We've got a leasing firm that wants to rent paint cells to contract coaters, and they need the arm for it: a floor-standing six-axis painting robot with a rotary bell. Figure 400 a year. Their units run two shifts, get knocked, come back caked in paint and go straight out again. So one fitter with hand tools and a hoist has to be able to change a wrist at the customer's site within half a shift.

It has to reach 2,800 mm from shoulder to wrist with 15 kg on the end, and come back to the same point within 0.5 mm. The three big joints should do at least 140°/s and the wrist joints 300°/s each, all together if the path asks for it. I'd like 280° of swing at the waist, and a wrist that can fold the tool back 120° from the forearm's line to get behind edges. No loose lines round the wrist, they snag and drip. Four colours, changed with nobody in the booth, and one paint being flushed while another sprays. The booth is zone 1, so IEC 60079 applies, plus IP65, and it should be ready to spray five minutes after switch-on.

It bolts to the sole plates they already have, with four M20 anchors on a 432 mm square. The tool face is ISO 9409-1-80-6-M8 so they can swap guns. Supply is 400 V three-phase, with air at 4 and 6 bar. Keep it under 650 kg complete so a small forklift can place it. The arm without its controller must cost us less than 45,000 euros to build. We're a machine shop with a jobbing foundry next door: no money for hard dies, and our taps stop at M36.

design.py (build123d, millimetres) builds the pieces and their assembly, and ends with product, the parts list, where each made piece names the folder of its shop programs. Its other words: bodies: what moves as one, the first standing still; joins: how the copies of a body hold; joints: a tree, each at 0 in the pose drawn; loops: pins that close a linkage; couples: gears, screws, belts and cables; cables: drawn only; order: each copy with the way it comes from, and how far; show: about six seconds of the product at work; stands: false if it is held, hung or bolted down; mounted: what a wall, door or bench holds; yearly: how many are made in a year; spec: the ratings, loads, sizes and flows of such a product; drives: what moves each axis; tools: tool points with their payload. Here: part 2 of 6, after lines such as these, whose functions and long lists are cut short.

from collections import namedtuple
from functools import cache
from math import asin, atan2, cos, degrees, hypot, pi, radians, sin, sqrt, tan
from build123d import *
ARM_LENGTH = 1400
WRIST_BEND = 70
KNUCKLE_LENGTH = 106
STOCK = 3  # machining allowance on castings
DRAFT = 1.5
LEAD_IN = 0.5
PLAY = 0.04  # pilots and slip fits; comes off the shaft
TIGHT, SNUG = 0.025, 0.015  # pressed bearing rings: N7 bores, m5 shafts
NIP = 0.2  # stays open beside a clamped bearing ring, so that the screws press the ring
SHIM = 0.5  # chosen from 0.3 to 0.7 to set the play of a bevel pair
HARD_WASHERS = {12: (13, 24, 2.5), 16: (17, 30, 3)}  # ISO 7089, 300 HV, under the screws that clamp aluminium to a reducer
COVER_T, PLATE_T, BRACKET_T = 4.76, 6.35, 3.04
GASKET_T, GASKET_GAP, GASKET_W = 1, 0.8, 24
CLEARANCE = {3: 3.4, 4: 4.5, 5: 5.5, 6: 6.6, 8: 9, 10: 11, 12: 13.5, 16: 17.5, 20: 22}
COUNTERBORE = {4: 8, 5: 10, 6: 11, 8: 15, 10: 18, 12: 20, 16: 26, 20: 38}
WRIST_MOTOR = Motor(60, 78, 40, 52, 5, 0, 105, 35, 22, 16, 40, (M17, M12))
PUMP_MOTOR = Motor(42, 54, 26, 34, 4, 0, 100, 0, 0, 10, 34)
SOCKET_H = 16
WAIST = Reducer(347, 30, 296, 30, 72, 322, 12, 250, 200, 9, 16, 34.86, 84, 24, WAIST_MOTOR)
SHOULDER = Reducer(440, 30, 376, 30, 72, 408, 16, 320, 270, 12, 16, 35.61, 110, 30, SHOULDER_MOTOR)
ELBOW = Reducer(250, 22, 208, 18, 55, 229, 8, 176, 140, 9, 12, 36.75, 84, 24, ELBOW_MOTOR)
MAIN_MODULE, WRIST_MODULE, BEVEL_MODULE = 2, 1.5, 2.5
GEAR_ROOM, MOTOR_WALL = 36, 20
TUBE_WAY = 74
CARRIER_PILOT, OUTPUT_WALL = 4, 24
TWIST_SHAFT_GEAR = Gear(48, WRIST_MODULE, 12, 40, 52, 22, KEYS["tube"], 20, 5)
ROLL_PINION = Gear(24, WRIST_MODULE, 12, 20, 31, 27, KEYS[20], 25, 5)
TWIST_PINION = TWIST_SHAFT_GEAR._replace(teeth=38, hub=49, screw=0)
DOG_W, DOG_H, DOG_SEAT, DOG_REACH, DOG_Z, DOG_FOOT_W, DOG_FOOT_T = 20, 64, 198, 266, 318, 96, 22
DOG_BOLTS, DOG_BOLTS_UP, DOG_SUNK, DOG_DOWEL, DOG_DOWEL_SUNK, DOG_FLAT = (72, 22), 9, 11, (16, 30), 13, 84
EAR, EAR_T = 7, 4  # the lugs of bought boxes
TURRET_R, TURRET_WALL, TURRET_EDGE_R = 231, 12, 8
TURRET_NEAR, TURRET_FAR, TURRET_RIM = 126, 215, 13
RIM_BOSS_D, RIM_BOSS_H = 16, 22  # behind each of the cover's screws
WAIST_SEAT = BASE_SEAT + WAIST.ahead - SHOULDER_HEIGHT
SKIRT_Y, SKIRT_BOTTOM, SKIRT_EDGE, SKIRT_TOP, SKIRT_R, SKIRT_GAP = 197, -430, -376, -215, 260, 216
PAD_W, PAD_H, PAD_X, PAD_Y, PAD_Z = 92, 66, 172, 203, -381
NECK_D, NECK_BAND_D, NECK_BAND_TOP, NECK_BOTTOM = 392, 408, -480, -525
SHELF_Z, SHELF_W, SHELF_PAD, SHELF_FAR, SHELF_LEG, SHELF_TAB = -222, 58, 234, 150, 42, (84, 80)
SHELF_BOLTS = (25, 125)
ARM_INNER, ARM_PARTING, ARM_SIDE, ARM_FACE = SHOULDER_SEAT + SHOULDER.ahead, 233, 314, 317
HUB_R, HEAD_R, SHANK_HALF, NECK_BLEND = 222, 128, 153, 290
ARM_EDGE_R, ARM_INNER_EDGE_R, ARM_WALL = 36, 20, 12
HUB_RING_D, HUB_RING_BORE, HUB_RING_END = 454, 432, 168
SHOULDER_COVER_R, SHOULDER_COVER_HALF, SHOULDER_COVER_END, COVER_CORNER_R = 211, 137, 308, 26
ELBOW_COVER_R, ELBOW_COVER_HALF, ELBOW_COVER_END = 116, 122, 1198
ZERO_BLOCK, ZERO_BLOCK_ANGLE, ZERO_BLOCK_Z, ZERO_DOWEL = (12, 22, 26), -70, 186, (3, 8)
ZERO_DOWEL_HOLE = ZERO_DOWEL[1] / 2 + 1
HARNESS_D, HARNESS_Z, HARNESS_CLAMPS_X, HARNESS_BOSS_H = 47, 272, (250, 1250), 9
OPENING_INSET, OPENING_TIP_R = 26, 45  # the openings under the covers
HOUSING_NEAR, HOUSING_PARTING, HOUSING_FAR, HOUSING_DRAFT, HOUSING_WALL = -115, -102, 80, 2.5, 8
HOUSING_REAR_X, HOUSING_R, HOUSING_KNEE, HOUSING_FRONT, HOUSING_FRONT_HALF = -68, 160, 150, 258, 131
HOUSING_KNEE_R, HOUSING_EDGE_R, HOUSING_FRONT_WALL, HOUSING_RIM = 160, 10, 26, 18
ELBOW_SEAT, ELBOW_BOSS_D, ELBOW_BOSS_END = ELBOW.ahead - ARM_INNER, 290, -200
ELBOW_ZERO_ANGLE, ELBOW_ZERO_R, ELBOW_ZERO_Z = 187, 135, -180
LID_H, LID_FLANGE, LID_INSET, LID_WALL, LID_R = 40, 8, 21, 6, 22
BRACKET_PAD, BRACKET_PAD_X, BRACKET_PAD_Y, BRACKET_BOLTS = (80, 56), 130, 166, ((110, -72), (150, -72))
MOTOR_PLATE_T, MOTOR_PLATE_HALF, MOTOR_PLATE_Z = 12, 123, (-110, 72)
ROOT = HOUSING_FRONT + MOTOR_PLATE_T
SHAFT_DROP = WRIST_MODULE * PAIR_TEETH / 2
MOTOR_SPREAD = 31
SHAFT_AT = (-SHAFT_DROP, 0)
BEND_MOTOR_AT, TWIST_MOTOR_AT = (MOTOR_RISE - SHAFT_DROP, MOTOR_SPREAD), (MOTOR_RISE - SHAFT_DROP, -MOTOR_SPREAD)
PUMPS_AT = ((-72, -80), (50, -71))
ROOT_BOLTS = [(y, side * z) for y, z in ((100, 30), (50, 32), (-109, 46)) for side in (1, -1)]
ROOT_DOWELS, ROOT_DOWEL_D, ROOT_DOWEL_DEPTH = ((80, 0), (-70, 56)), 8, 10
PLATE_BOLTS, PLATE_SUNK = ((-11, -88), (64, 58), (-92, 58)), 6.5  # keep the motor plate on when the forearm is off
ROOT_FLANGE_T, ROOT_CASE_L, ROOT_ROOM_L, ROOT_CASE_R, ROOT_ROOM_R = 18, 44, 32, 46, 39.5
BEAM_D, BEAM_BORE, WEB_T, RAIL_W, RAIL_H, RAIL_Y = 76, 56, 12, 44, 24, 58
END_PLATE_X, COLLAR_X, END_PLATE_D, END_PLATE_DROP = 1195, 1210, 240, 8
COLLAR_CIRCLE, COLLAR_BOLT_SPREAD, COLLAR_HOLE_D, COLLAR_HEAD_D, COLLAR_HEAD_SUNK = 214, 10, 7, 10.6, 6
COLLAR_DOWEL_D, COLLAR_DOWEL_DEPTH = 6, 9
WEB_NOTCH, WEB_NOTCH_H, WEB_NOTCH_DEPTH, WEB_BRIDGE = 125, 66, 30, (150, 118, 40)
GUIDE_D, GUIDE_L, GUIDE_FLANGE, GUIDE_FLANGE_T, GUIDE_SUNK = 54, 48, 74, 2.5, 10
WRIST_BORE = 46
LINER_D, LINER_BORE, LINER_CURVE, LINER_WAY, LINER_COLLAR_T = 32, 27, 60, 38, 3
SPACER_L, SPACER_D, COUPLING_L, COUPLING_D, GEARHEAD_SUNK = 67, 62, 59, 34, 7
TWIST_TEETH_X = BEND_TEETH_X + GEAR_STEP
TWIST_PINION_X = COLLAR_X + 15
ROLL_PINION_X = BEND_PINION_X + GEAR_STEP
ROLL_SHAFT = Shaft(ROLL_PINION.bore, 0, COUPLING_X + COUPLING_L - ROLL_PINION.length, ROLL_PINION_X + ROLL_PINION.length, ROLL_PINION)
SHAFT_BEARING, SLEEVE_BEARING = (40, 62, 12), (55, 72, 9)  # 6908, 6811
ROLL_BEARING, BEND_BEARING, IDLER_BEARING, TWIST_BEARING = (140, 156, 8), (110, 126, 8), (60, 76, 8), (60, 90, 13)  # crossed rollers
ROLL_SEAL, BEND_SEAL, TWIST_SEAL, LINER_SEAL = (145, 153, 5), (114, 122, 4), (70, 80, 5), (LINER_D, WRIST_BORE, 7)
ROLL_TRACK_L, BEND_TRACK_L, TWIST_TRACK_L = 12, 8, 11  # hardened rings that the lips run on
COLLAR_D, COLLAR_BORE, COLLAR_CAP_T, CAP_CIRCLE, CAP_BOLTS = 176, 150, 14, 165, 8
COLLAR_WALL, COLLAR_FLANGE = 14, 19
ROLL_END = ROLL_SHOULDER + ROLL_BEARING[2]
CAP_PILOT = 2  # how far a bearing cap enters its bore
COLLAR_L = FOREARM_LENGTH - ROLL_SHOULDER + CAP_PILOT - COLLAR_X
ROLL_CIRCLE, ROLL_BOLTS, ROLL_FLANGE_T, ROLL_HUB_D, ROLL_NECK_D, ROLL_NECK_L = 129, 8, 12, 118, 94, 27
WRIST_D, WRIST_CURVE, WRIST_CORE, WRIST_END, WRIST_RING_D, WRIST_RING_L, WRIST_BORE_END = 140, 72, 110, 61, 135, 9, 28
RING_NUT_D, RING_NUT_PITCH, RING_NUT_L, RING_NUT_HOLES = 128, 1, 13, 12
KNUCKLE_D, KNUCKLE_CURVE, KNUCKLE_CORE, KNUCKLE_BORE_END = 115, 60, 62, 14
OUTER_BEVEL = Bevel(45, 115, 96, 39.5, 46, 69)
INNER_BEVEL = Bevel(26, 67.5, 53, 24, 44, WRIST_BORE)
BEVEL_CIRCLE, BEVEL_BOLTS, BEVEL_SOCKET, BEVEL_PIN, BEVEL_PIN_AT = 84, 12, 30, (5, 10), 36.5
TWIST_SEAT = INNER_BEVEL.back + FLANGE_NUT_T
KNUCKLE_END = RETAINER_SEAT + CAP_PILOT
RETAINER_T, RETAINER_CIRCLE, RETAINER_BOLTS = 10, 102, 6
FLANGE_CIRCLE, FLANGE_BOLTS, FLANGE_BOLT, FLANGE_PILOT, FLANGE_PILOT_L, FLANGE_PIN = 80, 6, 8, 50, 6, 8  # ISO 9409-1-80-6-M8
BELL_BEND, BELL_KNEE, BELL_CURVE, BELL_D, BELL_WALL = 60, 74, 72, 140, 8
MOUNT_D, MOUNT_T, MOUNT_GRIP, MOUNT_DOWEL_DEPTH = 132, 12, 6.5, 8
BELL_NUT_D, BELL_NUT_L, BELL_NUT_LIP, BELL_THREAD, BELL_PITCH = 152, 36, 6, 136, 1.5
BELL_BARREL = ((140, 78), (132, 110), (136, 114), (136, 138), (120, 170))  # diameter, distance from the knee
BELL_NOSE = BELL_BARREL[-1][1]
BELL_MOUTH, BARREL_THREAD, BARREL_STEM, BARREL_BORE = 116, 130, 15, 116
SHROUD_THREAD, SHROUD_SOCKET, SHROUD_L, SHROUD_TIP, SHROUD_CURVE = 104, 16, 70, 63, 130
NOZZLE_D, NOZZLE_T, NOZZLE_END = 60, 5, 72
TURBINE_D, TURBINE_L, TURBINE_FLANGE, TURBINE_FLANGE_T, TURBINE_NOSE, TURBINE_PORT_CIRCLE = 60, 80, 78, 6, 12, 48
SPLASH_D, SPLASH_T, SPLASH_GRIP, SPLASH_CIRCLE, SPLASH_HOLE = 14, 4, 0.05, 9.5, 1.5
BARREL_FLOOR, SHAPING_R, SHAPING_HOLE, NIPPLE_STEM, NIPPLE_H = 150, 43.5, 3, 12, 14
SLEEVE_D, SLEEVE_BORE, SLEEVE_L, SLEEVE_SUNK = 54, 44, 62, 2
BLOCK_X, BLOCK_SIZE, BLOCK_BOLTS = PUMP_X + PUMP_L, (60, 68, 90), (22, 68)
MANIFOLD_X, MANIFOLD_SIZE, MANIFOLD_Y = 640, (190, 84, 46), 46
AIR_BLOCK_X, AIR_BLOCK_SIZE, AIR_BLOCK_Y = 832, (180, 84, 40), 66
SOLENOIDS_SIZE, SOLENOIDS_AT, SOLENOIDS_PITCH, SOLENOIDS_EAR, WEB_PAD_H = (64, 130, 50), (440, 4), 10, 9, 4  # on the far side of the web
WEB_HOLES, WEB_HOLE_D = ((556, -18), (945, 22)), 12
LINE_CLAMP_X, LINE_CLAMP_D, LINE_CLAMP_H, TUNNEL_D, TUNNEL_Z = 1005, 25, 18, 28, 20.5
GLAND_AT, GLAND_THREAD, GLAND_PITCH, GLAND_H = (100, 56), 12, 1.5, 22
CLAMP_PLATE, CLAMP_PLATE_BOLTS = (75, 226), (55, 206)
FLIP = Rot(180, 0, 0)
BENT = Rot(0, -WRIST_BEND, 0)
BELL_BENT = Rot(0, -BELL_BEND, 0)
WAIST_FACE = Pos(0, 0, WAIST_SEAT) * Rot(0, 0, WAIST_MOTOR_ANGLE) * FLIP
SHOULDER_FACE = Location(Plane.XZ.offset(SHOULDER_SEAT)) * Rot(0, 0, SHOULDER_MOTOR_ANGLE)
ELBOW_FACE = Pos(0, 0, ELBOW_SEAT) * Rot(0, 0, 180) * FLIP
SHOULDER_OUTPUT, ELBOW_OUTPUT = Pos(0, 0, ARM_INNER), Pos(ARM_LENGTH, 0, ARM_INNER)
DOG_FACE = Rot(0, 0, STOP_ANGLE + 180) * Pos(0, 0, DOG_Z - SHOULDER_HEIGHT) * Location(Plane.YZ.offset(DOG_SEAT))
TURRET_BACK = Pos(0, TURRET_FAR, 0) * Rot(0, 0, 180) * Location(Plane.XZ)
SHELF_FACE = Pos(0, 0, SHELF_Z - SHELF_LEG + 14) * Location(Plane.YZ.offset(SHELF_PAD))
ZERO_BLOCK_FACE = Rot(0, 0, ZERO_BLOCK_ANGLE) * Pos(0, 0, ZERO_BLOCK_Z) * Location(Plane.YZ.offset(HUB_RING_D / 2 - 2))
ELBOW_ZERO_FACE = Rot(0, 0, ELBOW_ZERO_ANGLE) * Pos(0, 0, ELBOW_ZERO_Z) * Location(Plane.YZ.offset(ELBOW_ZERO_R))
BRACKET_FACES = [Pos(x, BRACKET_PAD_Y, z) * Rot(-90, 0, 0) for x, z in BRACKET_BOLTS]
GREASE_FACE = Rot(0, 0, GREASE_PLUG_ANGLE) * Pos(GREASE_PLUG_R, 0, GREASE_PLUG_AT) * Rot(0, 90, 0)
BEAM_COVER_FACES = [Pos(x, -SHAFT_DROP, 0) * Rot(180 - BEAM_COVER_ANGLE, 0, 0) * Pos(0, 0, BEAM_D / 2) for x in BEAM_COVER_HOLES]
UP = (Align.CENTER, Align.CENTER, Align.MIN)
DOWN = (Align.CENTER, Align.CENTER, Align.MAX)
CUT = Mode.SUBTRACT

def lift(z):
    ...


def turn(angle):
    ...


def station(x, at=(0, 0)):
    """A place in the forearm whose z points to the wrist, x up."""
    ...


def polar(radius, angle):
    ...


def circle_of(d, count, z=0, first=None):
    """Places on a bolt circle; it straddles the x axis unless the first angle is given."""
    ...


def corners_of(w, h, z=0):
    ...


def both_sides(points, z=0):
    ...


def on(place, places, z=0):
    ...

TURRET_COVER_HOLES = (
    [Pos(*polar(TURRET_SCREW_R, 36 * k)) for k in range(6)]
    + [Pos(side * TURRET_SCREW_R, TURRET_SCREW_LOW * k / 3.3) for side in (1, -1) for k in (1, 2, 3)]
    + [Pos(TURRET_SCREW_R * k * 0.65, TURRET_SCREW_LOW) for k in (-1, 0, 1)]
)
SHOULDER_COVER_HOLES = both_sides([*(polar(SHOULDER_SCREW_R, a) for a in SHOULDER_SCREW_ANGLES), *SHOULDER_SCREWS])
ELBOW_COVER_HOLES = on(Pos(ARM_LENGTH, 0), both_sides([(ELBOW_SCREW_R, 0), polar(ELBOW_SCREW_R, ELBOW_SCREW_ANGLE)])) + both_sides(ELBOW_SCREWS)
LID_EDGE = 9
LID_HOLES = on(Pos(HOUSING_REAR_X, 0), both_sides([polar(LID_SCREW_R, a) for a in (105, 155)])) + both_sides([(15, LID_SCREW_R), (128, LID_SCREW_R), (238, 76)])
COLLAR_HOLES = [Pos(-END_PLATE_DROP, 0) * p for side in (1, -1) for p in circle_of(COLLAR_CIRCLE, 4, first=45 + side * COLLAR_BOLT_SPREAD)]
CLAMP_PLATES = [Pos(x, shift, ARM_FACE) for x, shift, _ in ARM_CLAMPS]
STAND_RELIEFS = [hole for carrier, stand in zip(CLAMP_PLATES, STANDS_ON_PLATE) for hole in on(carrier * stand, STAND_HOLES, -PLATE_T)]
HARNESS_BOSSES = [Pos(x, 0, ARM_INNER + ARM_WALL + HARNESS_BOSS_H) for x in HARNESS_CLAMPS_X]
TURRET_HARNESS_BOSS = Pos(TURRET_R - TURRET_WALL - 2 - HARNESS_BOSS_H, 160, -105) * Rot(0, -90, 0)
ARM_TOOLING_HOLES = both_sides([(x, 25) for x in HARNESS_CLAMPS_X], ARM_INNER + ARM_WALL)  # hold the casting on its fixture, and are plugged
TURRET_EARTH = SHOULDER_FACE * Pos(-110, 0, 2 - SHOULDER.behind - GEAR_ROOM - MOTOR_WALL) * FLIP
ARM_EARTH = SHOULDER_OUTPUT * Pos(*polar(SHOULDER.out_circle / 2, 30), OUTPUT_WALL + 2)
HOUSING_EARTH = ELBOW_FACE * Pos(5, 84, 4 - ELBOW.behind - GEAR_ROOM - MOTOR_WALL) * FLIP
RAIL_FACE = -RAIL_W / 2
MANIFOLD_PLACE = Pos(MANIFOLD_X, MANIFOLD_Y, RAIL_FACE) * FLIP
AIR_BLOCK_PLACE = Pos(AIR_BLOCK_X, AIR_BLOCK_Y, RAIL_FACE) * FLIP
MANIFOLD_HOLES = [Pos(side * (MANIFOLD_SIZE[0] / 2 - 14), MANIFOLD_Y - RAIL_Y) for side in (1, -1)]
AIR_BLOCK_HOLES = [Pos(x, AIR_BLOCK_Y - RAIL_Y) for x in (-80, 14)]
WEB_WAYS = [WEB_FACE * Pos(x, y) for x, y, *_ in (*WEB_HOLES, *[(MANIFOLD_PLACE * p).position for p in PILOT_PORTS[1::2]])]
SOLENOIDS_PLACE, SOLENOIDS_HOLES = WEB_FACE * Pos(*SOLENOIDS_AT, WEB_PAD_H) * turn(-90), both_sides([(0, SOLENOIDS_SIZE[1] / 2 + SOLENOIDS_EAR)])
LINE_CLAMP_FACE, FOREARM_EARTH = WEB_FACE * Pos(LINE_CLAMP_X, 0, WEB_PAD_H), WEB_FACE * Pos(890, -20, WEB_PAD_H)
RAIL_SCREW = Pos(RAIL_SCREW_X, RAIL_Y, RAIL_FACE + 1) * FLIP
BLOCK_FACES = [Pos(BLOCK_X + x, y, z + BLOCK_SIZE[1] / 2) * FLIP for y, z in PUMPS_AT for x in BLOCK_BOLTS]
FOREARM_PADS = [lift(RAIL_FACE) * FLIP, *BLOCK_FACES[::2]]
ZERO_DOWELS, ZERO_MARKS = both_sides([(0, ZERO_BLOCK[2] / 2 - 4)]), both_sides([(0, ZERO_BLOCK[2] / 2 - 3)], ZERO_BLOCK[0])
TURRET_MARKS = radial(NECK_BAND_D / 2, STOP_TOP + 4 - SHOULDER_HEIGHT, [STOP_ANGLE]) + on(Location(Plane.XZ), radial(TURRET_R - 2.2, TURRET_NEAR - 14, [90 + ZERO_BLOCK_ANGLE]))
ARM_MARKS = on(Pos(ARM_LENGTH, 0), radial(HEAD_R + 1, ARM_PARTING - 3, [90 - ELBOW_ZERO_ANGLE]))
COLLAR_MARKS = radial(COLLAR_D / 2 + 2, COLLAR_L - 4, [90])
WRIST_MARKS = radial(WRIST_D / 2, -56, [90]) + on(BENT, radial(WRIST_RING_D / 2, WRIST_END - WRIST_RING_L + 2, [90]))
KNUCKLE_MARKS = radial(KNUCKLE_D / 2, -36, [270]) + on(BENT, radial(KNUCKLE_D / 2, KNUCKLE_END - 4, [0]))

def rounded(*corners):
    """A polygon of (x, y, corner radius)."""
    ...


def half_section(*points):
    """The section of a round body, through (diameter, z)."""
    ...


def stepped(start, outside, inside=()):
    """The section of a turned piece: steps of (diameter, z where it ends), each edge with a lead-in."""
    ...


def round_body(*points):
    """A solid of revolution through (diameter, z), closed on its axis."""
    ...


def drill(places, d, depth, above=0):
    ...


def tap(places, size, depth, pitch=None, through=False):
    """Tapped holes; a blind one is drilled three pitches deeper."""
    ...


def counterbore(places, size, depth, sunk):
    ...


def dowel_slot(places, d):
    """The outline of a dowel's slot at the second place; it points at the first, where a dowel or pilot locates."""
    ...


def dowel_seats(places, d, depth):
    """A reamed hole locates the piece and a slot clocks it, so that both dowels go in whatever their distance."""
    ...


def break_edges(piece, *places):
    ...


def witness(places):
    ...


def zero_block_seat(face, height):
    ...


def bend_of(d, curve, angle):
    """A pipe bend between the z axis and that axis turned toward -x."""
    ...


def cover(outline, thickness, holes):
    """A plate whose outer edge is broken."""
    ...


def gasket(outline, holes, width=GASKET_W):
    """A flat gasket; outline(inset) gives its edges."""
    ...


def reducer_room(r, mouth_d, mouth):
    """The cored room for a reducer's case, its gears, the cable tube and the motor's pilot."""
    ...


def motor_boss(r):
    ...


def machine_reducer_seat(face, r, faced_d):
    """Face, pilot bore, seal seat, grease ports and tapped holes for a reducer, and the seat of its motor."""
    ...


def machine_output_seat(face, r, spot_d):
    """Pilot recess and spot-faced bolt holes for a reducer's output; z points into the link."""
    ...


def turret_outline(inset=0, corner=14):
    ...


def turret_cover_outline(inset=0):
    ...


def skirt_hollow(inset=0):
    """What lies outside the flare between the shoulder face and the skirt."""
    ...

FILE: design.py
@cache
def turret_outside():
    middle = (Plane.XZ * turret_outline()).face()
    with BuildPart() as body:
        extrude(middle, SKIRT_Y, taper=1.1)
        extrude(-middle, TURRET_FAR + STOCK, taper=1.1)
        extrude(skirt_hollow(), 2 * TURRET_R, both=True, mode=CUT)
        front = body.edges().filter_by_position(Axis.Y, -SKIRT_Y - 1, 1 - TURRET_NEAR)
        fillet(front - front.filter_by(Axis.X).sort_by(Axis.Z)[1:], TURRET_EDGE_R)
        with BuildSketch(Plane.XZ.offset(SKIRT_Y + 1).reverse()):
            with Locations((0, -SKIRT_BOTTOM)):
                RectangleRounded(SKIRT_GAP, 2 * (SKIRT_EDGE - 3 - SKIRT_BOTTOM), 6)
        extrude(amount=45, taper=DRAFT, mode=CUT)
        with BuildSketch(Plane.XZ.offset(TURRET_NEAR)):
            with Locations((PAD_X, PAD_Z), (-PAD_X, PAD_Z)):
                RectangleRounded(PAD_W + 6, PAD_H + 6, 9)
        extrude(amount=PAD_Y - TURRET_NEAR, taper=2)
        add(round_body((NECK_BAND_D - 2, NECK_BOTTOM), (NECK_BAND_D, NECK_BOTTOM + 2), (NECK_BAND_D, NECK_BAND_TOP), (NECK_D, NECK_BAND_TOP + 9), (NECK_D, SKIRT_EDGE - 1)))
        with BuildSketch(Plane.XZ.reverse()):
            with Locations((SHELF_PAD - 5, -SHELF_FACE.position.Z)):
                RectangleRounded(16 + 2 * STOCK, SHELF_LEG + 8, 5)
        extrude(amount=SHELF_FAR + 2, taper=1.1)
    return body.part


@cache
def turret_room():
    inner = TURRET_WALL + 2
    waist_wall = -WAIST.behind - GEAR_ROOM - MOTOR_WALL
    with BuildPart() as room:
        extrude(Plane.XZ.offset(TURRET_RIM - TURRET_FAR) * turret_outline(inner), TURRET_FAR - TURRET_RIM + TURRET_NEAR + 12)
        extrude(skirt_hollow(TURRET_WALL), 2 * TURRET_R, both=True, mode=CUT)
        for face, r, wall in ((WAIST_FACE, WAIST, 30), (SHOULDER_FACE, SHOULDER, 70)):
            add(face * round_body((r.body + 70, 0), (r.body + 70, -45), (r.body + wall, -55), (r.body + wall, waist_wall + 2)), mode=CUT)
            add(face * motor_boss(r), mode=CUT)
        with Locations(*[SHELF_FACE * Pos(y, 0) for y in SHELF_BOLTS]):
            Cylinder(12, 28, align=DOWN, mode=CUT)
        with Locations(TURRET_HARNESS_BOSS):
            Cone(9, 8, HARNESS_BOSS_H + 1, align=DOWN, mode=CUT)
        with Locations(*on(TURRET_BACK, TURRET_COVER_HOLES)):
            Cylinder(RIM_BOSS_D / 2, RIM_BOSS_H, align=DOWN, mode=CUT)
        extrude(TURRET_BACK * lift(2 * STOCK) * turret_cover_outline(GASKET_W), -TURRET_RIM - 2 * STOCK - 1)
        add(WAIST_FACE * reducer_room(WAIST, WAIST.flange + 9, WAIST_SEAT - NECK_BOTTOM + 1))
        add(SHOULDER_FACE * reducer_room(SHOULDER, SHOULDER.body, 2 * STOCK))
    return room.part


def make_turret():
    with BuildPart() as turret:
        add(turret_outside())
        add(shoulder_boss())
        add(turret_room(), mode=CUT)
        machine_reducer_seat(WAIST_FACE, WAIST, WAIST.flange + 5)
        machine_reducer_seat(SHOULDER_FACE, SHOULDER, 2 * TURRET_R)
        split(bisect_by=Plane(TURRET_BACK), keep=Keep.BOTTOM)
        tap(on(TURRET_BACK, TURRET_COVER_HOLES), 6, 13)
        tap([TURRET_EARTH], 6, 9)
        tap([TURRET_HARNESS_BOSS], 6, 11)
        split(bisect_by=Plane(SHELF_FACE), keep=Keep.BOTTOM)
        tap([SHELF_FACE * Pos(y, 0) for y in SHELF_BOLTS], 8, 16)
        with Locations(DOG_FACE):
            Box(DOG_FOOT_W + 10, DOG_FLAT, 8, align=UP, mode=CUT)
        tap(on(DOG_FACE, DOG_HOLES), 10, 26, through=True)
        drill(on(DOG_FACE, DOG_DOWELS), DOG_DOWEL[0], DOG_DOWEL_SUNK + 1)
        witness(TURRET_MARKS)
    return turret.part


def shoulder_boss():
    return SHOULDER_FACE * round_body((2 * TURRET_R - 9, STOCK), (2 * TURRET_R - 7, -20))


DOG_HOLES, DOG_DOWELS = [on(Pos(0, DOG_BOLTS_UP), places) for places in (corners_of(*DOG_BOLTS), both_sides([(0, DOG_BOLTS[1] / 2)]))]


def make_stop_dog():  # the dowels take the blow, the screws its moment
    with BuildPart() as dog:
        Box(DOG_FOOT_W, DOG_H, DOG_FOOT_T, align=UP)
        Box(DOG_W, DOG_H, DOG_REACH - DOG_SEAT, align=UP)
        counterbore(on(lift(DOG_FOOT_T), DOG_HOLES), 10, DOG_FOOT_T, DOG_SUNK)
        drill([p * FLIP for p in DOG_DOWELS], DOG_DOWEL[0], DOG_DOWEL[1] - DOG_DOWEL_SUNK + 1)
    return dog.part


def make_turret_cover():
    return cover(turret_cover_outline(), COVER_T, TURRET_COVER_HOLES)


def make_turret_gasket():
    return gasket(turret_cover_outline, TURRET_COVER_HOLES)


# ======== Lower arm
def tapered_head(start, half, radius):
    """A shank that narrows from x = start and ends in an arc about the elbow axis."""
    length = ARM_LENGTH - start
    slant = degrees(atan2(half, length) - asin(radius / hypot(length, half)))
    x, y = polar(radius, 90 - slant)
    with BuildSketch() as shank:
        with BuildLine():
            Polyline((ARM_LENGTH + x, y), (start, half), (start, -half), (ARM_LENGTH + x, -y))
            ThreePointArc((ARM_LENGTH + x, -y), (ARM_LENGTH + radius, 0), (ARM_LENGTH + x, y))
        make_face()
    return shank.sketch


def arm_outline(inset=0):
    with BuildSketch() as outline:
        Circle(HUB_R - inset)
        add(tapered_head(0, SHANK_HALF - inset, HEAD_R - inset))
        fillet(outline.vertices().filter_by_position(Axis.X, 1, HUB_R), NECK_BLEND + inset)
    return outline.sketch


def shoulder_cover_outline(inset=0):
    with BuildSketch() as outline:
        Circle(SHOULDER_COVER_R - inset)
        Rectangle(SHOULDER_COVER_END - inset, 2 * (SHOULDER_COVER_HALF - inset), align=(Align.MIN, Align.CENTER))
        fillet(outline.vertices().filter_by_position(Axis.X, 1, SHOULDER_COVER_R), NECK_BLEND + 10 + inset)
        fillet(outline.vertices().group_by(Axis.X)[-1], max(COVER_CORNER_R - inset, 10))
    return outline.sketch


def elbow_cover_outline(inset=0):
    with BuildSketch() as outline:
        add(tapered_head(ELBOW_COVER_END + inset, ELBOW_COVER_HALF - inset, ELBOW_COVER_R - inset))
        fillet(outline.vertices().group_by(Axis.X)[0], max(COVER_CORNER_R - inset, 10))
    return outline.sketch


def arm_opening(axis, cover_r, cover_end):
    """A drop round a reducer's bolts, with its tip over the harness clamp."""
    way = 1 if cover_end > axis else -1
    radius, tip = cover_r - OPENING_INSET, cover_end - way * (OPENING_INSET + OPENING_TIP_R)
    y, x = polar(1, degrees(asin((radius - OPENING_TIP_R) / (tip - axis))))
    with BuildSketch() as opening:
        with BuildLine():
            arcs = [ThreePointArc((at + r * x, r * y), (at + side * r, 0), (at + r * x, -r * y)) for at, r, side in ((axis, radius, -way), (tip, OPENING_TIP_R, way))]
            for end in (0, 1):
                Line(arcs[0] @ end, arcs[1] @ end)
        make_face()
    return opening.sketch


def arm_openings():  # the side wall runs on under the covers and carries the arm's twist round the openings
    return arm_opening(0, SHOULDER_COVER_R, SHOULDER_COVER_END), arm_opening(ARM_LENGTH, ELBOW_COVER_R, ELBOW_COVER_END)


ARM_PAD_H = 30


@cache
def arm_outside():
    middle = (lift(ARM_PARTING) * arm_outline()).face()
    boss_end = -CARRIER_PILOT - STOCK + 1
    with BuildPart() as body:
        extrude(middle, ARM_SIDE - ARM_PARTING, taper=DRAFT)
        fillet(body.edges().group_by(Axis.Z)[-1], ARM_EDGE_R)
        extrude(-middle, ARM_PARTING - ARM_INNER, taper=DRAFT)
        fillet(body.edges().group_by(Axis.Z)[0], ARM_INNER_EDGE_R)
        for outline in (shoulder_cover_outline, elbow_cover_outline):
            extrude(lift(ARM_FACE - ARM_PAD_H) * outline(-2), ARM_PAD_H + STOCK, taper=DRAFT)
        with BuildSketch(*[Plane(p * lift(-ARM_PAD_H)) for p in CLAMP_PLATES]):
            RectangleRounded(*CLAMP_PLATE, 6)
        extrude(amount=ARM_PAD_H + STOCK, taper=DRAFT)
        revolve(half_section((HUB_RING_D, ARM_PARTING), (HUB_RING_D - 3, HUB_RING_END), (HUB_RING_BORE + 2, HUB_RING_END), (HUB_RING_BORE, ARM_INNER - 2), (HUB_RING_BORE - 40, ARM_INNER + 0.5), (HUB_RING_BORE - 40, ARM_PARTING)), Axis.Z)
        for face, r in ((SHOULDER_OUTPUT, SHOULDER), (ELBOW_OUTPUT, ELBOW)):
            add(face * round_body((r.carrier + 24, boss_end), (r.carrier + 28, 2)))
    return body.part


@cache
def arm_room():
    with BuildPart() as room:
        extrude(lift(ARM_INNER + ARM_WALL) * arm_outline(ARM_WALL + 1), ARM_SIDE - ARM_INNER - 2 * ARM_WALL)
        fillet(room.edges().group_by(Axis.Z)[-1], ARM_EDGE_R)
        fillet(room.edges().group_by(Axis.Z)[0], ARM_INNER_EDGE_R - 8)
        for outline, opening in zip((shoulder_cover_outline, elbow_cover_outline), arm_openings()):
            extrude(lift(ARM_SIDE) * outline(GASKET_W), ARM_FACE - ARM_SIDE + 2 * STOCK)
            extrude(lift(ARM_FACE - ARM_PAD_H) * opening, ARM_PAD_H, (0, 0, 1))
        for face, r in ((SHOULDER_OUTPUT, SHOULDER), (ELBOW_OUTPUT, ELBOW)):
            add(face * round_body((r.out_circle + 46, 0), (r.out_circle + 36, OUTPUT_WALL + 2)), mode=CUT)
            add(face * round_body((TUBE_WAY + 2, -12), (TUBE_WAY + 4, ARM_WALL), (r.out_circle - 40, OUTPUT_WALL + 3)))
        with Locations(*CLAMP_PLATE_HOLES):
            Cylinder(10, 22, align=DOWN, mode=CUT)
        with Locations(*HARNESS_BOSSES):
            Cone(9, 8, HARNESS_BOSS_H + 1, align=DOWN, mode=CUT)
    return room.part


CLAMP_PLATE_HOLES = [hole for place in CLAMP_PLATES for hole in on(place, corners_of(*CLAMP_PLATE_BOLTS))]


def make_lower_arm():
    with BuildPart() as arm:
        add(arm_outside())
        add(arm_room(), mode=CUT)
        split(bisect_by=Plane.XY.offset(ARM_FACE), keep=Keep.BOTTOM)
        break_edges(arm, lift(ARM_FACE))
        for face, r in ((SHOULDER_OUTPUT, SHOULDER), (ELBOW_OUTPUT, ELBOW)):
            machine_output_seat(face, r, HARD_WASHERS[r.out_bolt][1] + 2)
        tap(on(lift(ARM_FACE), SHOULDER_COVER_HOLES + ELBOW_COVER_HOLES) + CLAMP_PLATE_HOLES, 6, 12)
        tap([*HARNESS_BOSSES, ARM_EARTH], 6, 11)
        tap(ARM_TOOLING_HOLES, 8, ARM_WALL, through=True)
        drill(STAND_RELIEFS, 8, 2)
        zero_block_seat(ZERO_BLOCK_FACE, 110)
        witness(ARM_MARKS)
    return arm.part


def make_shoulder_cover():
    return cover(shoulder_cover_outline(), COVER_T, SHOULDER_COVER_HOLES)


def make_shoulder_gasket():
    return gasket(shoulder_cover_outline, SHOULDER_COVER_HOLES)


def make_elbow_cover():
    return cover(elbow_cover_outline(), COVER_T, ELBOW_COVER_HOLES)


def make_elbow_gasket():
    return gasket(elbow_cover_outline, ELBOW_COVER_HOLES)


def make_zero_block():
    thick, wide, long = ZERO_BLOCK
    with BuildPart() as block:
        Box(wide, long, thick, align=UP)
        counterbore([lift(thick)], 5, thick, 6)
        drill([p * FLIP for p in ZERO_DOWELS], ZERO_DOWEL[0], ZERO_DOWEL_HOLE)
        witness(ZERO_MARKS)
    return block.part


# ======== Elbow housing
def housing_outline(inset=0, front=HOUSING_FRONT + STOCK + 8):
    radius = HOUSING_R - inset
    half = radius - (front - HOUSING_KNEE) * (HOUSING_R - HOUSING_FRONT_HALF) / (HOUSING_FRONT - HOUSING_KNEE)
    with BuildSketch() as outline:
        with BuildLine():
            ThreePointArc((HOUSING_REAR_X, radius), (HOUSING_REAR_X - radius, 0), (HOUSING_REAR_X, -radius))
            Polyline((HOUSING_REAR_X, -radius), (HOUSING_KNEE, -radius), (front, -half), (front, half), (HOUSING_KNEE, radius), (HOUSING_REAR_X, radius))
        make_face()
        fillet(outline.vertices().group_by(Axis.X)[1], HOUSING_KNEE_R - inset)
        fillet(outline.vertices().group_by(Axis.X)[-1], 12)
    return outline.sketch


def lid_outline(inset=0):
    return housing_outline(LID_EDGE + inset, HOUSING_FRONT - LID_EDGE - inset)


def motor_window(inset=0):
    """The opening that the three wrist motors pass."""
    half = WRIST_MOTOR.frame / 2 + 3 - inset
    low, step, top, wide = -SHAFT_DROP - half, BEND_MOTOR_AT[0] - half, BEND_MOTOR_AT[0] + half + SOCKET_H, MOTOR_SPREAD + half
    side = [(low, half, 8), (step, half, 8), (step, wide, 8), (top, wide, 8)]
    return rounded(*side, *[(y, -z, r) for y, z, r in side[::-1]])


@cache
def housing_outside():
    middle = (lift(HOUSING_PARTING) * housing_outline()).face()
    with BuildPart() as body:
        extrude(-middle, HOUSING_PARTING - HOUSING_NEAR, taper=DRAFT)
        fillet(body.edges().group_by(Axis.Z)[0], HOUSING_EDGE_R)
        extrude(middle, HOUSING_FAR + STOCK - HOUSING_PARTING, taper=HOUSING_DRAFT)
        add(round_body((ELBOW_BOSS_D, HOUSING_NEAR + 1), (ELBOW_BOSS_D - 3, ELBOW_SEAT + 10), (ELBOW_BOSS_D - 16, ELBOW_SEAT), (ELBOW_BOSS_D - 19, ELBOW_BOSS_END)))
        with BuildSketch(Plane.XY.offset(HOUSING_PARTING)):
            with Locations((BRACKET_PAD_X, BRACKET_PAD_Y - 7)):
                RectangleRounded(BRACKET_PAD[0], 16 + 2 * STOCK, 4)
        extrude(amount=BRACKET_PAD[1], taper=DRAFT)
    return body.part


@cache
def housing_room():
    floor = HOUSING_NEAR + HOUSING_WALL
    motor_wall = -ELBOW.behind - GEAR_ROOM - MOTOR_WALL
    with BuildPart() as room:
        extrude(lift(floor) * housing_outline(HOUSING_WALL, HOUSING_FRONT - HOUSING_FRONT_WALL), HOUSING_FAR - HOUSING_RIM - floor, taper=HOUSING_DRAFT)
        add(ELBOW_FACE * round_body((ELBOW.body + 50, 0), (ELBOW.body + 12, motor_wall + 4)), mode=CUT)
        add(ELBOW_FACE * motor_boss(ELBOW), mode=CUT)
        with Locations(*BRACKET_FACES):
            Cylinder(12, 28, align=DOWN, mode=CUT)
        extrude(lift(HOUSING_FAR - HOUSING_RIM - 1) * lid_outline(LID_INSET + LID_WALL), HOUSING_RIM + 1 + 2 * STOCK)
        with BuildSketch(Plane.YZ.offset(HOUSING_FRONT + 15)):
            add(motor_window())
            with Locations(*PUMPS_AT):
                RectangleRounded(PUMP_MOTOR.frame + 4, PUMP_MOTOR.frame + 4, 6)
        extrude(amount=-HOUSING_FRONT_WALL - 25)
        add(ELBOW_FACE * reducer_room(ELBOW, ELBOW.flange + 7, ELBOW_SEAT - ELBOW_BOSS_END + 1))
    return room.part


def make_elbow_housing():
    with BuildPart() as housing:
        add(housing_outside())
        add(housing_room(), mode=CUT)
        machine_reducer_seat(ELBOW_FACE, ELBOW, ELBOW.flange + 3)
        split(bisect_by=Plane.XY.offset(HOUSING_FAR), keep=Keep.BOTTOM)
        tap(on(lift(HOUSING_FAR), LID_HOLES), 6, 13)
        tap([HOUSING_EARTH], 6, 9)
        split(bisect_by=Plane.YZ.offset(HOUSING_FRONT), keep=Keep.BOTTOM)
        tap([station(HOUSING_FRONT, p) for p in ROOT_BOLTS], 10, 23)
        tap([station(HOUSING_FRONT, p) for p in PLATE_BOLTS], 6, 12)
        drill([station(HOUSING_FRONT, p) for p in ROOT_DOWELS], ROOT_DOWEL_D, ROOT_DOWEL_DEPTH)
        drill([station(HOUSING_FRONT, GLAND_AT)], 10, HOUSING_FRONT_WALL + 10)
        split(bisect_by=Plane(BRACKET_FACES[0]), keep=Keep.BOTTOM)
        break_edges(housing, lift(HOUSING_FAR), station(HOUSING_FRONT), BRACKET_FACES[0])
        tap(BRACKET_FACES, 8, 16)
        zero_block_seat(ELBOW_ZERO_FACE, 2 * (ELBOW_ZERO_Z - ELBOW_BOSS_END))
    return housing.part


@cache
def lid_room():
    with BuildPart() as room:
        extrude(lift(-STOCK) * lid_outline(LID_INSET + LID_WALL), LID_H - LID_WALL + STOCK, taper=4)
        fillet(room.edges().group_by(Axis.Z)[-1], 6)
    return room.part


@cache
def lid_outside():
    with BuildPart() as lid:
        extrude(lid_outline(LID_INSET), LID_H, taper=4)
        fillet(lid.edges().group_by(Axis.Z)[-1], 8)
        extrude(lift(-STOCK) * lid_outline(), LID_FLANGE + 1 + STOCK, taper=DRAFT)
    return lid.part


def make_housing_lid():
    with BuildPart() as lid:
        add(lid_outside())
        add(lid_room(), mode=CUT)
        split(bisect_by=Plane.XY)
        counterbore(on(lift(LID_FLANGE + 1), LID_HOLES), 6, LID_FLANGE + 1, 1)
    return lid.part


def make_lid_gasket():
    return gasket(lid_outline, LID_HOLES)


def make_motor_plate():
    near, far = MOTOR_PLATE_Z
    top = lift(MOTOR_PLATE_T)
    with BuildPart() as carrier:
        extrude(rounded((-MOTOR_PLATE_HALF, near, 10), (MOTOR_PLATE_HALF, near, 10), (MOTOR_PLATE_HALF, far, 10), (-MOTOR_PLATE_HALF, far, 10)), MOTOR_PLATE_T)
        for at in (SHAFT_AT, BEND_MOTOR_AT, TWIST_MOTOR_AT):
            drill([top * Pos(*at)], WRIST_MOTOR.pilot, MOTOR_PLATE_T)
            counterbore(on(top * Pos(*at), circle_of(WRIST_MOTOR.bolt_circle, 4)), WRIST_MOTOR.bolt, MOTOR_PLATE_T, GEARHEAD_SUNK)
        for at in PUMPS_AT:
            drill([top * Pos(*at)], PUMP_MOTOR.pilot, MOTOR_PLATE_T)
            drill([top * Pos(*at)], SLEEVE_D, SLEEVE_SUNK)
            drill(on(top * Pos(*at), circle_of(PUMP_MOTOR.bolt_circle, 4)), CLEARANCE[PUMP_MOTOR.bolt], MOTOR_PLATE_T)
        drill([top * Pos(*p) for p in ROOT_BOLTS], CLEARANCE[10], MOTOR_PLATE_T)
        dowel_seats([top * Pos(*p) for p in ROOT_DOWELS], ROOT_DOWEL_D, MOTOR_PLATE_T)
        counterbore([top * Pos(*p) for p in PLATE_BOLTS], 6, MOTOR_PLATE_T, PLATE_SUNK)
        tap([top * Pos(*GLAND_AT)], GLAND_THREAD, MOTOR_PLATE_T, GLAND_PITCH, through=True)
    return carrier.part


# ======== Forearm
def root_lobes(radius, blend):
    """Three lobes, round the drive shafts' gears and the two motor gears."""
    with BuildSketch() as lobes:
        with Locations(SHAFT_AT):
            Circle(radius)
        with Locations(BEND_MOTOR_AT, TWIST_MOTOR_AT):
            Circle(radius - 3)
        Polygon(SHAFT_AT, TWIST_MOTOR_AT, BEND_MOTOR_AT, align=None)
        middle = Vector((SHAFT_AT[0] + 2 * BEND_MOTOR_AT[0]) / 3, 0)
        fillet(lobes.vertices().sort_by_distance(middle)[:3], blend)
    return lobes.sketch


ROOT_FLANGE = ((-123, 56, 12), (-98, 66, 12), (14, 72, 20), (40, 43, 10), (114, 41, 12), (114, -41, 12), (24, -43, 4), (14, -72, 20), (-40, -72, 10), (-56, -51, 10), (-90, -51, 10), (-104, -58, 6), (-123, -56, 12))

@cache
def forearm_beam():
    """The shaft tube, the web and the top rail, with the pads of the paint equipment."""
    start, end = ROOT + ROOT_FLANGE_T - 1, END_PLATE_X + 1
    low, high, half = RAIL_Y - RAIL_H / 2, RAIL_Y + RAIL_H / 2, RAIL_W / 2
    side = [(-SHAFT_DROP, WEB_T / 2, 0), (low - 1, WEB_T / 2, 6), (low, half - 1, 4), (high, half - 1, 4)]
    with BuildPart() as beam:
        with BuildSketch(Plane.YZ.offset(start)) as section:
            add(rounded(*side, (high + 1, 0, 0), *[(y, -z, r) for y, z, r in side[::-1]]))
            with Locations(SHAFT_AT):
                Circle(BEAM_D / 2)
            fillet(section.vertices().sort_by_distance((BEAM_D / 2 - SHAFT_DROP, 0, 0))[:2], 8)
        extrude(amount=end - start)
        with BuildSketch(Plane.XY.offset(1 - WEB_T / 2).reverse()):
            with Locations(((MANIFOLD_X + AIR_BLOCK_X) / 2, -RAIL_Y)):
                RectangleRounded(AIR_BLOCK_X - MANIFOLD_X + MANIFOLD_SIZE[0], RAIL_H - 3, 4)
        extrude(amount=half + STOCK + 1 - WEB_T / 2, taper=DRAFT)
        with BuildSketch():
            with Locations((end + 5 - WEB_BRIDGE[0] / 2, 0)):
                RectangleRounded(*WEB_BRIDGE[:2], 6)
        extrude(amount=WEB_BRIDGE[2], taper=5)
        with BuildSketch(Plane(SOLENOIDS_PLACE * lift(-WEB_PAD_H - 1))):
            RectangleRounded(36, SOLENOIDS_SIZE[1] + 4 * EAR + 4, 8)
        extrude(amount=WEB_PAD_H + STOCK + 1, taper=DRAFT)
        with Locations(LINE_CLAMP_FACE, FOREARM_EARTH):
            Cone(10, 9, WEB_PAD_H + 1, align=DOWN)
        for y, z in PUMPS_AT:
            with BuildSketch(Plane.XY.offset(-1).reverse()):
                with Locations((BLOCK_X + BLOCK_SIZE[2] / 2, -y)):
                    RectangleRounded(BLOCK_SIZE[2] - 16, 30, 8)
            extrude(amount=-z - BLOCK_SIZE[1] / 2 + STOCK - 1, taper=DRAFT)
    return beam.part


@cache
def forearm_ends():
    """The root flange with its gear case, and the plate that carries the wrist."""
    with BuildPart() as ends:
        extrude(station(ROOT - STOCK) * rounded(*ROOT_FLANGE), ROOT_FLANGE_T + 1 + STOCK)
        extrude(station(ROOT) * root_lobes(ROOT_CASE_R, 6), ROOT_CASE_L)
        fillet(ends.edges().group_by(Axis.X)[-1], 5)
        add(station(ROOT, SHAFT_AT) * round_body((BEAM_D + 5, ROOT_CASE_L - 1), (BEAM_D - 2, ROOT_CASE_L + 30)))
        add(station(END_PLATE_X, (-END_PLATE_DROP, 0)) * round_body((END_PLATE_D - 6, 0), (END_PLATE_D, 3), (END_PLATE_D, COLLAR_X - END_PLATE_X + STOCK)))
        add(station(END_PLATE_X, SHAFT_AT) * round_body((BEAM_D - 2, -24), (BEAM_D + 6, -6), (BEAM_D + 20, 1)))
    return ends.part


SHAFT_BEARINGS_X = (TWIST_TEETH_X + TWIST_SHAFT_GEAR.length, TWIST_PINION_X - TWIST_PINION.length - SHAFT_BEARING[2])


@cache
def forearm_room():
    with BuildPart() as room:
        add(station(0, SHAFT_AT) * round_body((BEAM_BORE, ROOT), (BEAM_BORE, COLLAR_X + 2 * STOCK)))
        extrude(station(ROOT - 2 * STOCK) * root_lobes(ROOT_ROOM_R, 6), ROOT_ROOM_L + 2 * STOCK)
        with BuildSketch(Plane.XY.offset(WEB_NOTCH_DEPTH)):
            with Locations((END_PLATE_X - WEB_NOTCH / 2, 4)):
                RectangleRounded(WEB_NOTCH, WEB_NOTCH_H, 3)
        extrude(amount=-2 * WEB_NOTCH_DEPTH)
        add(station(END_PLATE_X, (0, TUNNEL_Z)) * round_body((TUNNEL_D, -WEB_BRIDGE[0]), (TUNNEL_D, 25 - WEB_NOTCH)))
        add(station(0) * round_body((GUIDE_D - 2 * STOCK, END_PLATE_X - 5), (GUIDE_D - 2 * STOCK, COLLAR_X + 2 * STOCK)))
    return room.part


def make_forearm():
    root, tip = station(ROOT, SHAFT_AT) * FLIP, station(COLLAR_X)
    heads = [station(ROOT + ROOT_FLANGE_T, p) for p in ROOT_BOLTS]
    with BuildPart() as forearm:
        add(forearm_beam())
        add(forearm_ends())
        add(forearm_room(), mode=CUT)
        split(bisect_by=Plane.YZ.offset(ROOT))
        split(bisect_by=Plane.YZ.offset(COLLAR_X), keep=Keep.BOTTOM)
        drill([root], SHAFT_BEARING[1] - TIGHT, SHAFT_BEARINGS_X[0] + SHAFT_BEARING[2] - ROOT)
        drill([tip * Pos(*SHAFT_AT)], SHAFT_BEARING[1] - TIGHT, COLLAR_X - SHAFT_BEARINGS_X[1])
        drill(heads, CLEARANCE[10], ROOT_FLANGE_T)
        drill(heads, COUNTERBORE[10], 0, above=2)
        dowel_seats([station(ROOT, p) * FLIP for p in ROOT_DOWELS], ROOT_DOWEL_D, ROOT_DOWEL_DEPTH)
        drill([tip], GUIDE_D, COLLAR_X - END_PLATE_X + 5)
        drill([tip], GUIDE_FLANGE, GUIDE_SUNK)
        drill(on(tip, COLLAR_HOLES), COLLAR_HOLE_D, COLLAR_X - END_PLATE_X)
        drill([station(END_PLATE_X) * p * FLIP for p in COLLAR_HOLES], COLLAR_HEAD_D, COLLAR_HEAD_SUNK)
        drill(on(tip, COLLAR_DOWELS), COLLAR_DOWEL_D, COLLAR_DOWEL_DEPTH)
        with Locations(Pos((MANIFOLD_X + AIR_BLOCK_X) / 2, RAIL_Y, RAIL_FACE)):
            Box(AIR_BLOCK_X - MANIFOLD_X + MANIFOLD_SIZE[0] + 2, RAIL_H, STOCK + 1, align=DOWN, mode=CUT)
        with Locations(*BLOCK_FACES):
            Box(60, 40, STOCK + 1, align=UP, mode=CUT)
        tap(BLOCK_FACES + on(MANIFOLD_PLACE, MANIFOLD_HOLES) + on(AIR_BLOCK_PLACE, AIR_BLOCK_HOLES), 6, 12)
        tap(BEAM_COVER_FACES, 6, 5)
        tap([RAIL_SCREW], 8, 14)
        with Locations(SOLENOIDS_PLACE):
            Box(40, SOLENOIDS_SIZE[1] + 6 * EAR, STOCK + 1, align=UP, mode=CUT)
        break_edges(forearm, root, tip, SOLENOIDS_PLACE, *FOREARM_PADS)
        tap(on(SOLENOIDS_PLACE, SOLENOIDS_HOLES), 5, 9)
        drill(WEB_WAYS, WEB_HOLE_D, WEB_T)
        tap([LINE_CLAMP_FACE, FOREARM_EARTH], 6, CLAMP_STUD + 1.5)
    return forearm.part


COLLAR_DOWELS = both_sides([(-END_PLATE_DROP, COLLAR_CIRCLE / 2)])


def make_hose_guide():
    with BuildPart() as guide:
        revolve(stepped(-GUIDE_L, [(GUIDE_D + 0.06, 0), (GUIDE_FLANGE - 1, GUIDE_FLANGE_T)], [(WRIST_BORE, LINER_SEAL[2] + LINER_COLLAR_T - GUIDE_L), (LINER_WAY, GUIDE_FLANGE_T)]), Axis.Z)
    return guide.part


# ======== Wrist bodies
def collar_cone(start=-STOCK, end=COLLAR_L + STOCK, inset=0):
    """The slanted cone from the forearm's end plate to the wrist."""
    with BuildPart() as cone:
        for z in (start, end):
            share = (COLLAR_L + STOCK - z) / (COLLAR_L + 2 * STOCK)
            with BuildSketch(Plane.XY.offset(z)):
                with Locations((-END_PLATE_DROP * share, 0)):
                    Circle((COLLAR_D + share * (END_PLATE_D + 1 - COLLAR_D)) / 2 - inset)
        loft()
    return cone.part


PINION_POCKET = WRIST_MODULE * (TWIST_PINION.teeth + 2) + 4


@cache
def collar_room():
    teeth_end = ROLL_PINION_X + ROLL_PINION.width - COLLAR_X
    with BuildPart() as room:
        add(round_body((COLLAR_BORE + 18, -2 * STOCK), (COLLAR_BORE + 1, COLLAR_L - 26), (COLLAR_BORE - 5, COLLAR_L - 22), (COLLAR_BORE - 7, COLLAR_L + 2 * STOCK)))
        add(collar_cone(COLLAR_FLANGE, COLLAR_L - 26, COLLAR_WALL))
        add(Pos(*SHAFT_AT) * round_body((PINION_POCKET + 4, -2 * STOCK), (PINION_POCKET, TWIST_PINION_X - COLLAR_X + 4), (ROLL_PINION.hub + 16, teeth_end + 2), (ROLL_PINION.hub + 5, ROLL_SHAFT.end - COLLAR_X + 2)))
    return room.part


def make_wrist_collar():
    front = lift(COLLAR_L)
    with BuildPart() as collar:
        add(collar_cone())
        add(collar_room(), mode=CUT)
        split(bisect_by=Plane.XY)
        split(bisect_by=Plane(front), keep=Keep.BOTTOM)
        drill([front], COLLAR_BORE, 28)
        add(front * lead_in_bore(ROLL_BEARING[1], ROLL_BEARING[2] + CAP_PILOT), mode=CUT)
        tap(on(front, circle_of(CAP_CIRCLE, CAP_BOLTS)), 4, 14)
        tap([p * FLIP for p in COLLAR_HOLES], 6, 13)
        dowel_seats([p * FLIP for p in COLLAR_DOWELS], COLLAR_DOWEL_D, COLLAR_DOWEL_DEPTH)
        drill([GREASE_FACE], 16, 0, above=12)
        tap([GREASE_FACE], 8, 12)
        drill([GREASE_FACE], 6.8, 26)
        witness(COLLAR_MARKS)
    return collar.part


def lead_in_bore(d, depth):
    return round_body((d + 2 * LEAD_IN, 0), (d, -LEAD_IN), (d, -depth))


BEND_SEAT = OUTER_BEVEL.back + BEND_BEARING[2]


def bent_body(d, curve, rear, front, angle=WRIST_BEND):
    """A bend with a round body on each end; both lists start at the bend."""
    bend, run = bend_of(d, curve, angle)
    with BuildPart() as body:
        add(bend)
        add(round_body((d, -run), *[(size, -z) for size, z in rear]))
        add(Rot(0, -angle, 0) * round_body((d, run), *front))
    return body.part


@cache
def wrist_outside():
    land = ROLL_SEAL[0] + 2 * STOCK
    return bent_body(WRIST_D, WRIST_CURVE, [(WRIST_D, 60), (land, 64), (land, ROLL_END + STOCK)], [(WRIST_D, WRIST_END + STOCK)])


def wrist_room(beyond=1):
    return bent_body(WRIST_CORE, WRIST_CURVE, [(WRIST_CORE, ROLL_END + STOCK + beyond)], [(WRIST_CORE, WRIST_END + STOCK + beyond)])


WRIST_SPIGOT, WRIST_SPIGOT_L = FLIP * lift(ROLL_END - NIP), ROLL_BEARING[2] + ROLL_TRACK_L - NIP


def make_wrist_body():
    seat, big, gear_way = ROLL_BEARING[0], 2 * WRIST_D, BEND_BEARING[1] - 6
    with BuildPart() as body:
        add(wrist_outside())
        add(wrist_room(), mode=CUT)
        revolve(WRIST_SPIGOT * half_section((0, 0), (seat - 1, 0), (seat, -LEAD_IN), (seat, -WRIST_SPIGOT_L), (ROLL_SEAL[0], -WRIST_SPIGOT_L), (ROLL_SEAL[0], -WRIST_SPIGOT_L - 6), (big, -WRIST_SPIGOT_L - 6), (big, 10), (0, 10)), Axis.Z, mode=CUT)
        tap(on(WRIST_SPIGOT, circle_of(ROLL_CIRCLE, ROLL_BOLTS)), 5, 10)
        add(WRIST_SPIGOT * lead_in_bore(ROLL_HUB_D, ROLL_END - NIP - WRIST_BORE_END), mode=CUT)
        add(BENT * round_body((gear_way, WRIST_BORE_END), (gear_way, OUTER_BEVEL.back), (BEND_BEARING[1], OUTER_BEVEL.back), (BEND_BEARING[1], BEND_SEAT - 1), (RING_NUT_D + 0.4, BEND_SEAT - 1), (RING_NUT_D + 0.4, BEND_SEAT + 1),
                              (RING_NUT_D, BEND_SEAT + 1), (RING_NUT_D, WRIST_END), (WRIST_D + 2, WRIST_END), (WRIST_D + 2, WRIST_END + STOCK + 1)), mode=CUT)
        add(BENT * lift(WRIST_END - WRIST_RING_L) * ring(WRIST_RING_D, WRIST_D + 1, WRIST_RING_L), mode=CUT)
        witness(WRIST_MARKS)
    return body.part


@cache
def knuckle_outside():
    rear = KNUCKLE_LENGTH - OUTER_BEVEL.back + STOCK
    return bent_body(KNUCKLE_D, KNUCKLE_CURVE, [(KNUCKLE_D, 44), (KNUCKLE_D + 4, 46), (KNUCKLE_D + 4, rear)], [(KNUCKLE_D, KNUCKLE_END + STOCK)])


def knuckle_room(beyond=1):
    rear = KNUCKLE_LENGTH - OUTER_BEVEL.back + STOCK + beyond
    mouth = TWIST_BEARING[1] - 2 * STOCK
    return bent_body(KNUCKLE_CORE, KNUCKLE_CURVE, [(KNUCKLE_CORE, rear)], [(KNUCKLE_CORE, TWIST_SEAT + STOCK - 1), (mouth, TWIST_SEAT + STOCK), (mouth, KNUCKLE_END + STOCK + beyond)])


KNUCKLE_SPIGOT, KNUCKLE_SPIGOT_L = lift(OUTER_BEVEL.back + NIP - KNUCKLE_LENGTH) * FLIP, BEND_BEARING[2] + BEND_TRACK_L - NIP
IDLER_SEAT = INNER_BEVEL.back + IDLER_BEARING[2] - OUTER_BEVEL.back - NIP


def make_knuckle():
    seat, big = BEND_BEARING[0], KNUCKLE_D + 10
    end = BENT * lift(KNUCKLE_END)
    with BuildPart() as knuckle:
        add(knuckle_outside())
        add(knuckle_room(), mode=CUT)
        revolve(KNUCKLE_SPIGOT * half_section((0, 0), (seat - 1, 0), (seat, -LEAD_IN), (seat, -KNUCKLE_SPIGOT_L), (big, -KNUCKLE_SPIGOT_L), (big, 10), (0, 10)), Axis.Z, mode=CUT)
        add(KNUCKLE_SPIGOT * lead_in_bore(IDLER_BEARING[1] - SNUG, IDLER_SEAT), mode=CUT)
        drill([KNUCKLE_SPIGOT], OUTER_BEVEL.bore, KNUCKLE_LENGTH - OUTER_BEVEL.back - NIP - KNUCKLE_BORE_END)
        tap(on(KNUCKLE_SPIGOT, circle_of(BEVEL_CIRCLE, BEVEL_BOLTS)), 4, 11)
        drill([end], big, 0, above=STOCK + 1)
        add(end * lead_in_bore(TWIST_BEARING[1], KNUCKLE_END - TWIST_SEAT + SHIM), mode=CUT)
        drill([end], TWIST_BEARING[1] - 10, KNUCKLE_END - INNER_BEVEL.back + 1)
        drill([end], OUTER_BEVEL.bore + 1, KNUCKLE_END - KNUCKLE_BORE_END)
        tap(on(end, circle_of(RETAINER_CIRCLE, RETAINER_BOLTS)), 4, 10)
        witness(KNUCKLE_MARKS)
    return knuckle.part


# ======== Rotary bell
BELL_ROOT = MOUNT_T - BELL_KNEE
BELL_THREAD_L, BELL_RELIEF, BELL_UNDERCUT = 14, 5, 1.6 * BELL_PITCH


def bell_elbow_outside():
    end = [(BELL_D, STOCK - BELL_ROOT)]
    return bent_body(BELL_D, BELL_CURVE, end, end, BELL_BEND)


def bell_elbow_room():
    inside, neck, end = BELL_D - 2 * BELL_WALL, BELL_MOUTH - 4, STOCK + 1 - BELL_ROOT
    return bent_body(inside, BELL_CURVE, [(neck, -BELL_ROOT - BELL_THREAD_L), (neck, end)], [(inside, end)], BELL_BEND)


def make_bell_elbow():
    root, mouth = lift(BELL_ROOT) * FLIP, BELL_BENT * lift(-BELL_ROOT)
    with BuildPart() as elbow:
        add(bell_elbow_outside())
        add(bell_elbow_room(), mode=CUT)
        drill([root, mouth], BELL_D + 1, 0, above=STOCK + 1)
        add(lift(BELL_ROOT) * ring(BELL_THREAD, BELL_D + 1, BELL_THREAD_L), mode=CUT)
        add(lift(BELL_ROOT + BELL_THREAD_L) * ring(BELL_THREAD - BELL_UNDERCUT, BELL_D + 1, BELL_RELIEF), mode=CUT)
        add(root * lead_in_bore(BELL_MOUTH, BELL_THREAD_L + BELL_RELIEF), mode=CUT)
        add(mouth * round_body((BARREL_THREAD, 0), (BARREL_THREAD, -BARREL_STEM), (BARREL_THREAD + 0.4, -BARREL_STEM), (BARREL_THREAD + 0.4, -BARREL_STEM - 4)), mode=CUT)
        drill([BELL_PIN * root], 4.2, 7)
    return elbow.part


def make_bell_barrel():
    seat, tip, nose = -BELL_ROOT, BELL_NOSE + SHROUD_SOCKET, TURBINE_D + 0.4
    stem = [(BARREL_THREAD, seat - BARREL_STEM), (BARREL_THREAD, seat - 4), (BARREL_THREAD - BELL_UNDERCUT, seat - 4), (BARREL_THREAD - BELL_UNDERCUT, seat)]
    spout = [(SHROUD_THREAD - BELL_UNDERCUT, BELL_NOSE), (SHROUD_THREAD - BELL_UNDERCUT, BELL_NOSE + BELL_RELIEF), (SHROUD_THREAD, BELL_NOSE + BELL_RELIEF), (SHROUD_THREAD, tip)]
    bore = [(nose, tip), (nose, BARREL_FLOOR), (BARREL_BORE - 8, BARREL_FLOOR), (BARREL_BORE, BELL_NOSE - 40), (BARREL_BORE, seat - BARREL_STEM)]
    with BuildPart() as barrel:
        revolve(half_section(*stem, (BELL_D, seat), *BELL_BARREL, *spout, *bore), Axis.Z)
        tap([SHAPING_PORT], 6, NIPPLE_STEM + 2)
        drill([SHAPING_PORT], 5, tip - BARREL_FLOOR)
    return barrel.part


SHAPING_PORT = Pos(0, SHAPING_R, BARREL_FLOOR) * FLIP
SHROUD_SEAT, SHROUD_MOUTH_R = SHROUD_SOCKET + TURBINE_FLANGE_T, NOZZLE_D / 2
SHAPING_HOLES = [turn(angle) * Pos(SHROUD_MOUTH_R, 0, SHROUD_SEAT + SHAPING_R - SHROUD_MOUTH_R) * Rot(0, -45, 0) for angle in range(30, 360, 60)]
SPLASH_HOLES = circle_of(SPLASH_CIRCLE, 6, SPLASH_T)
BELL_PIN = Pos(0, 62)
FLANGE_DOWEL = Pos(FLANGE_CIRCLE / 2, 0)
MOUNT_EARTH = Pos(-48, 0, MOUNT_T + 3)


def make_bell_mount():
    with BuildPart() as mount:
        revolve(stepped(-4, [(FLANGE_PILOT - PLAY, 0), (MOUNT_D, MOUNT_T), (BELL_MOUTH - 0.1, MOUNT_T + 3)], [(LINER_WAY, MOUNT_T + 3)]), Axis.Z)
        counterbore(circle_of(FLANGE_CIRCLE, FLANGE_BOLTS, MOUNT_T + 3), FLANGE_BOLT, MOUNT_T + 3, MOUNT_T + 3 - MOUNT_GRIP)
        extrude(dowel_slot([FLIP, FLANGE_DOWEL * FLIP], FLANGE_PIN), -MOUNT_DOWEL_DEPTH, mode=CUT)
        tap([MOUNT_EARTH], 6, 9)
        drill([turn(180) * BELL_PIN * lift(MOUNT_T)], 4, 7)
    return mount.part


def make_bell_nut():
    end = BELL_NUT_L - BELL_NUT_LIP
    with BuildPart() as nut:
        revolve(stepped(-BELL_NUT_LIP, [(BELL_NUT_D, end)], [(KNUCKLE_D + 5, 0), (MOUNT_D + 0.6, MOUNT_T - 5), (BELL_THREAD + 0.6, MOUNT_T - 1), (BELL_THREAD, end)]), Axis.Z)
        revolve(half_section((BELL_NUT_D - 10, -BELL_NUT_LIP), (BELL_NUT_D, -BELL_NUT_LIP), (BELL_NUT_D, 0)), Axis.Z, mode=CUT)
    return nut.part
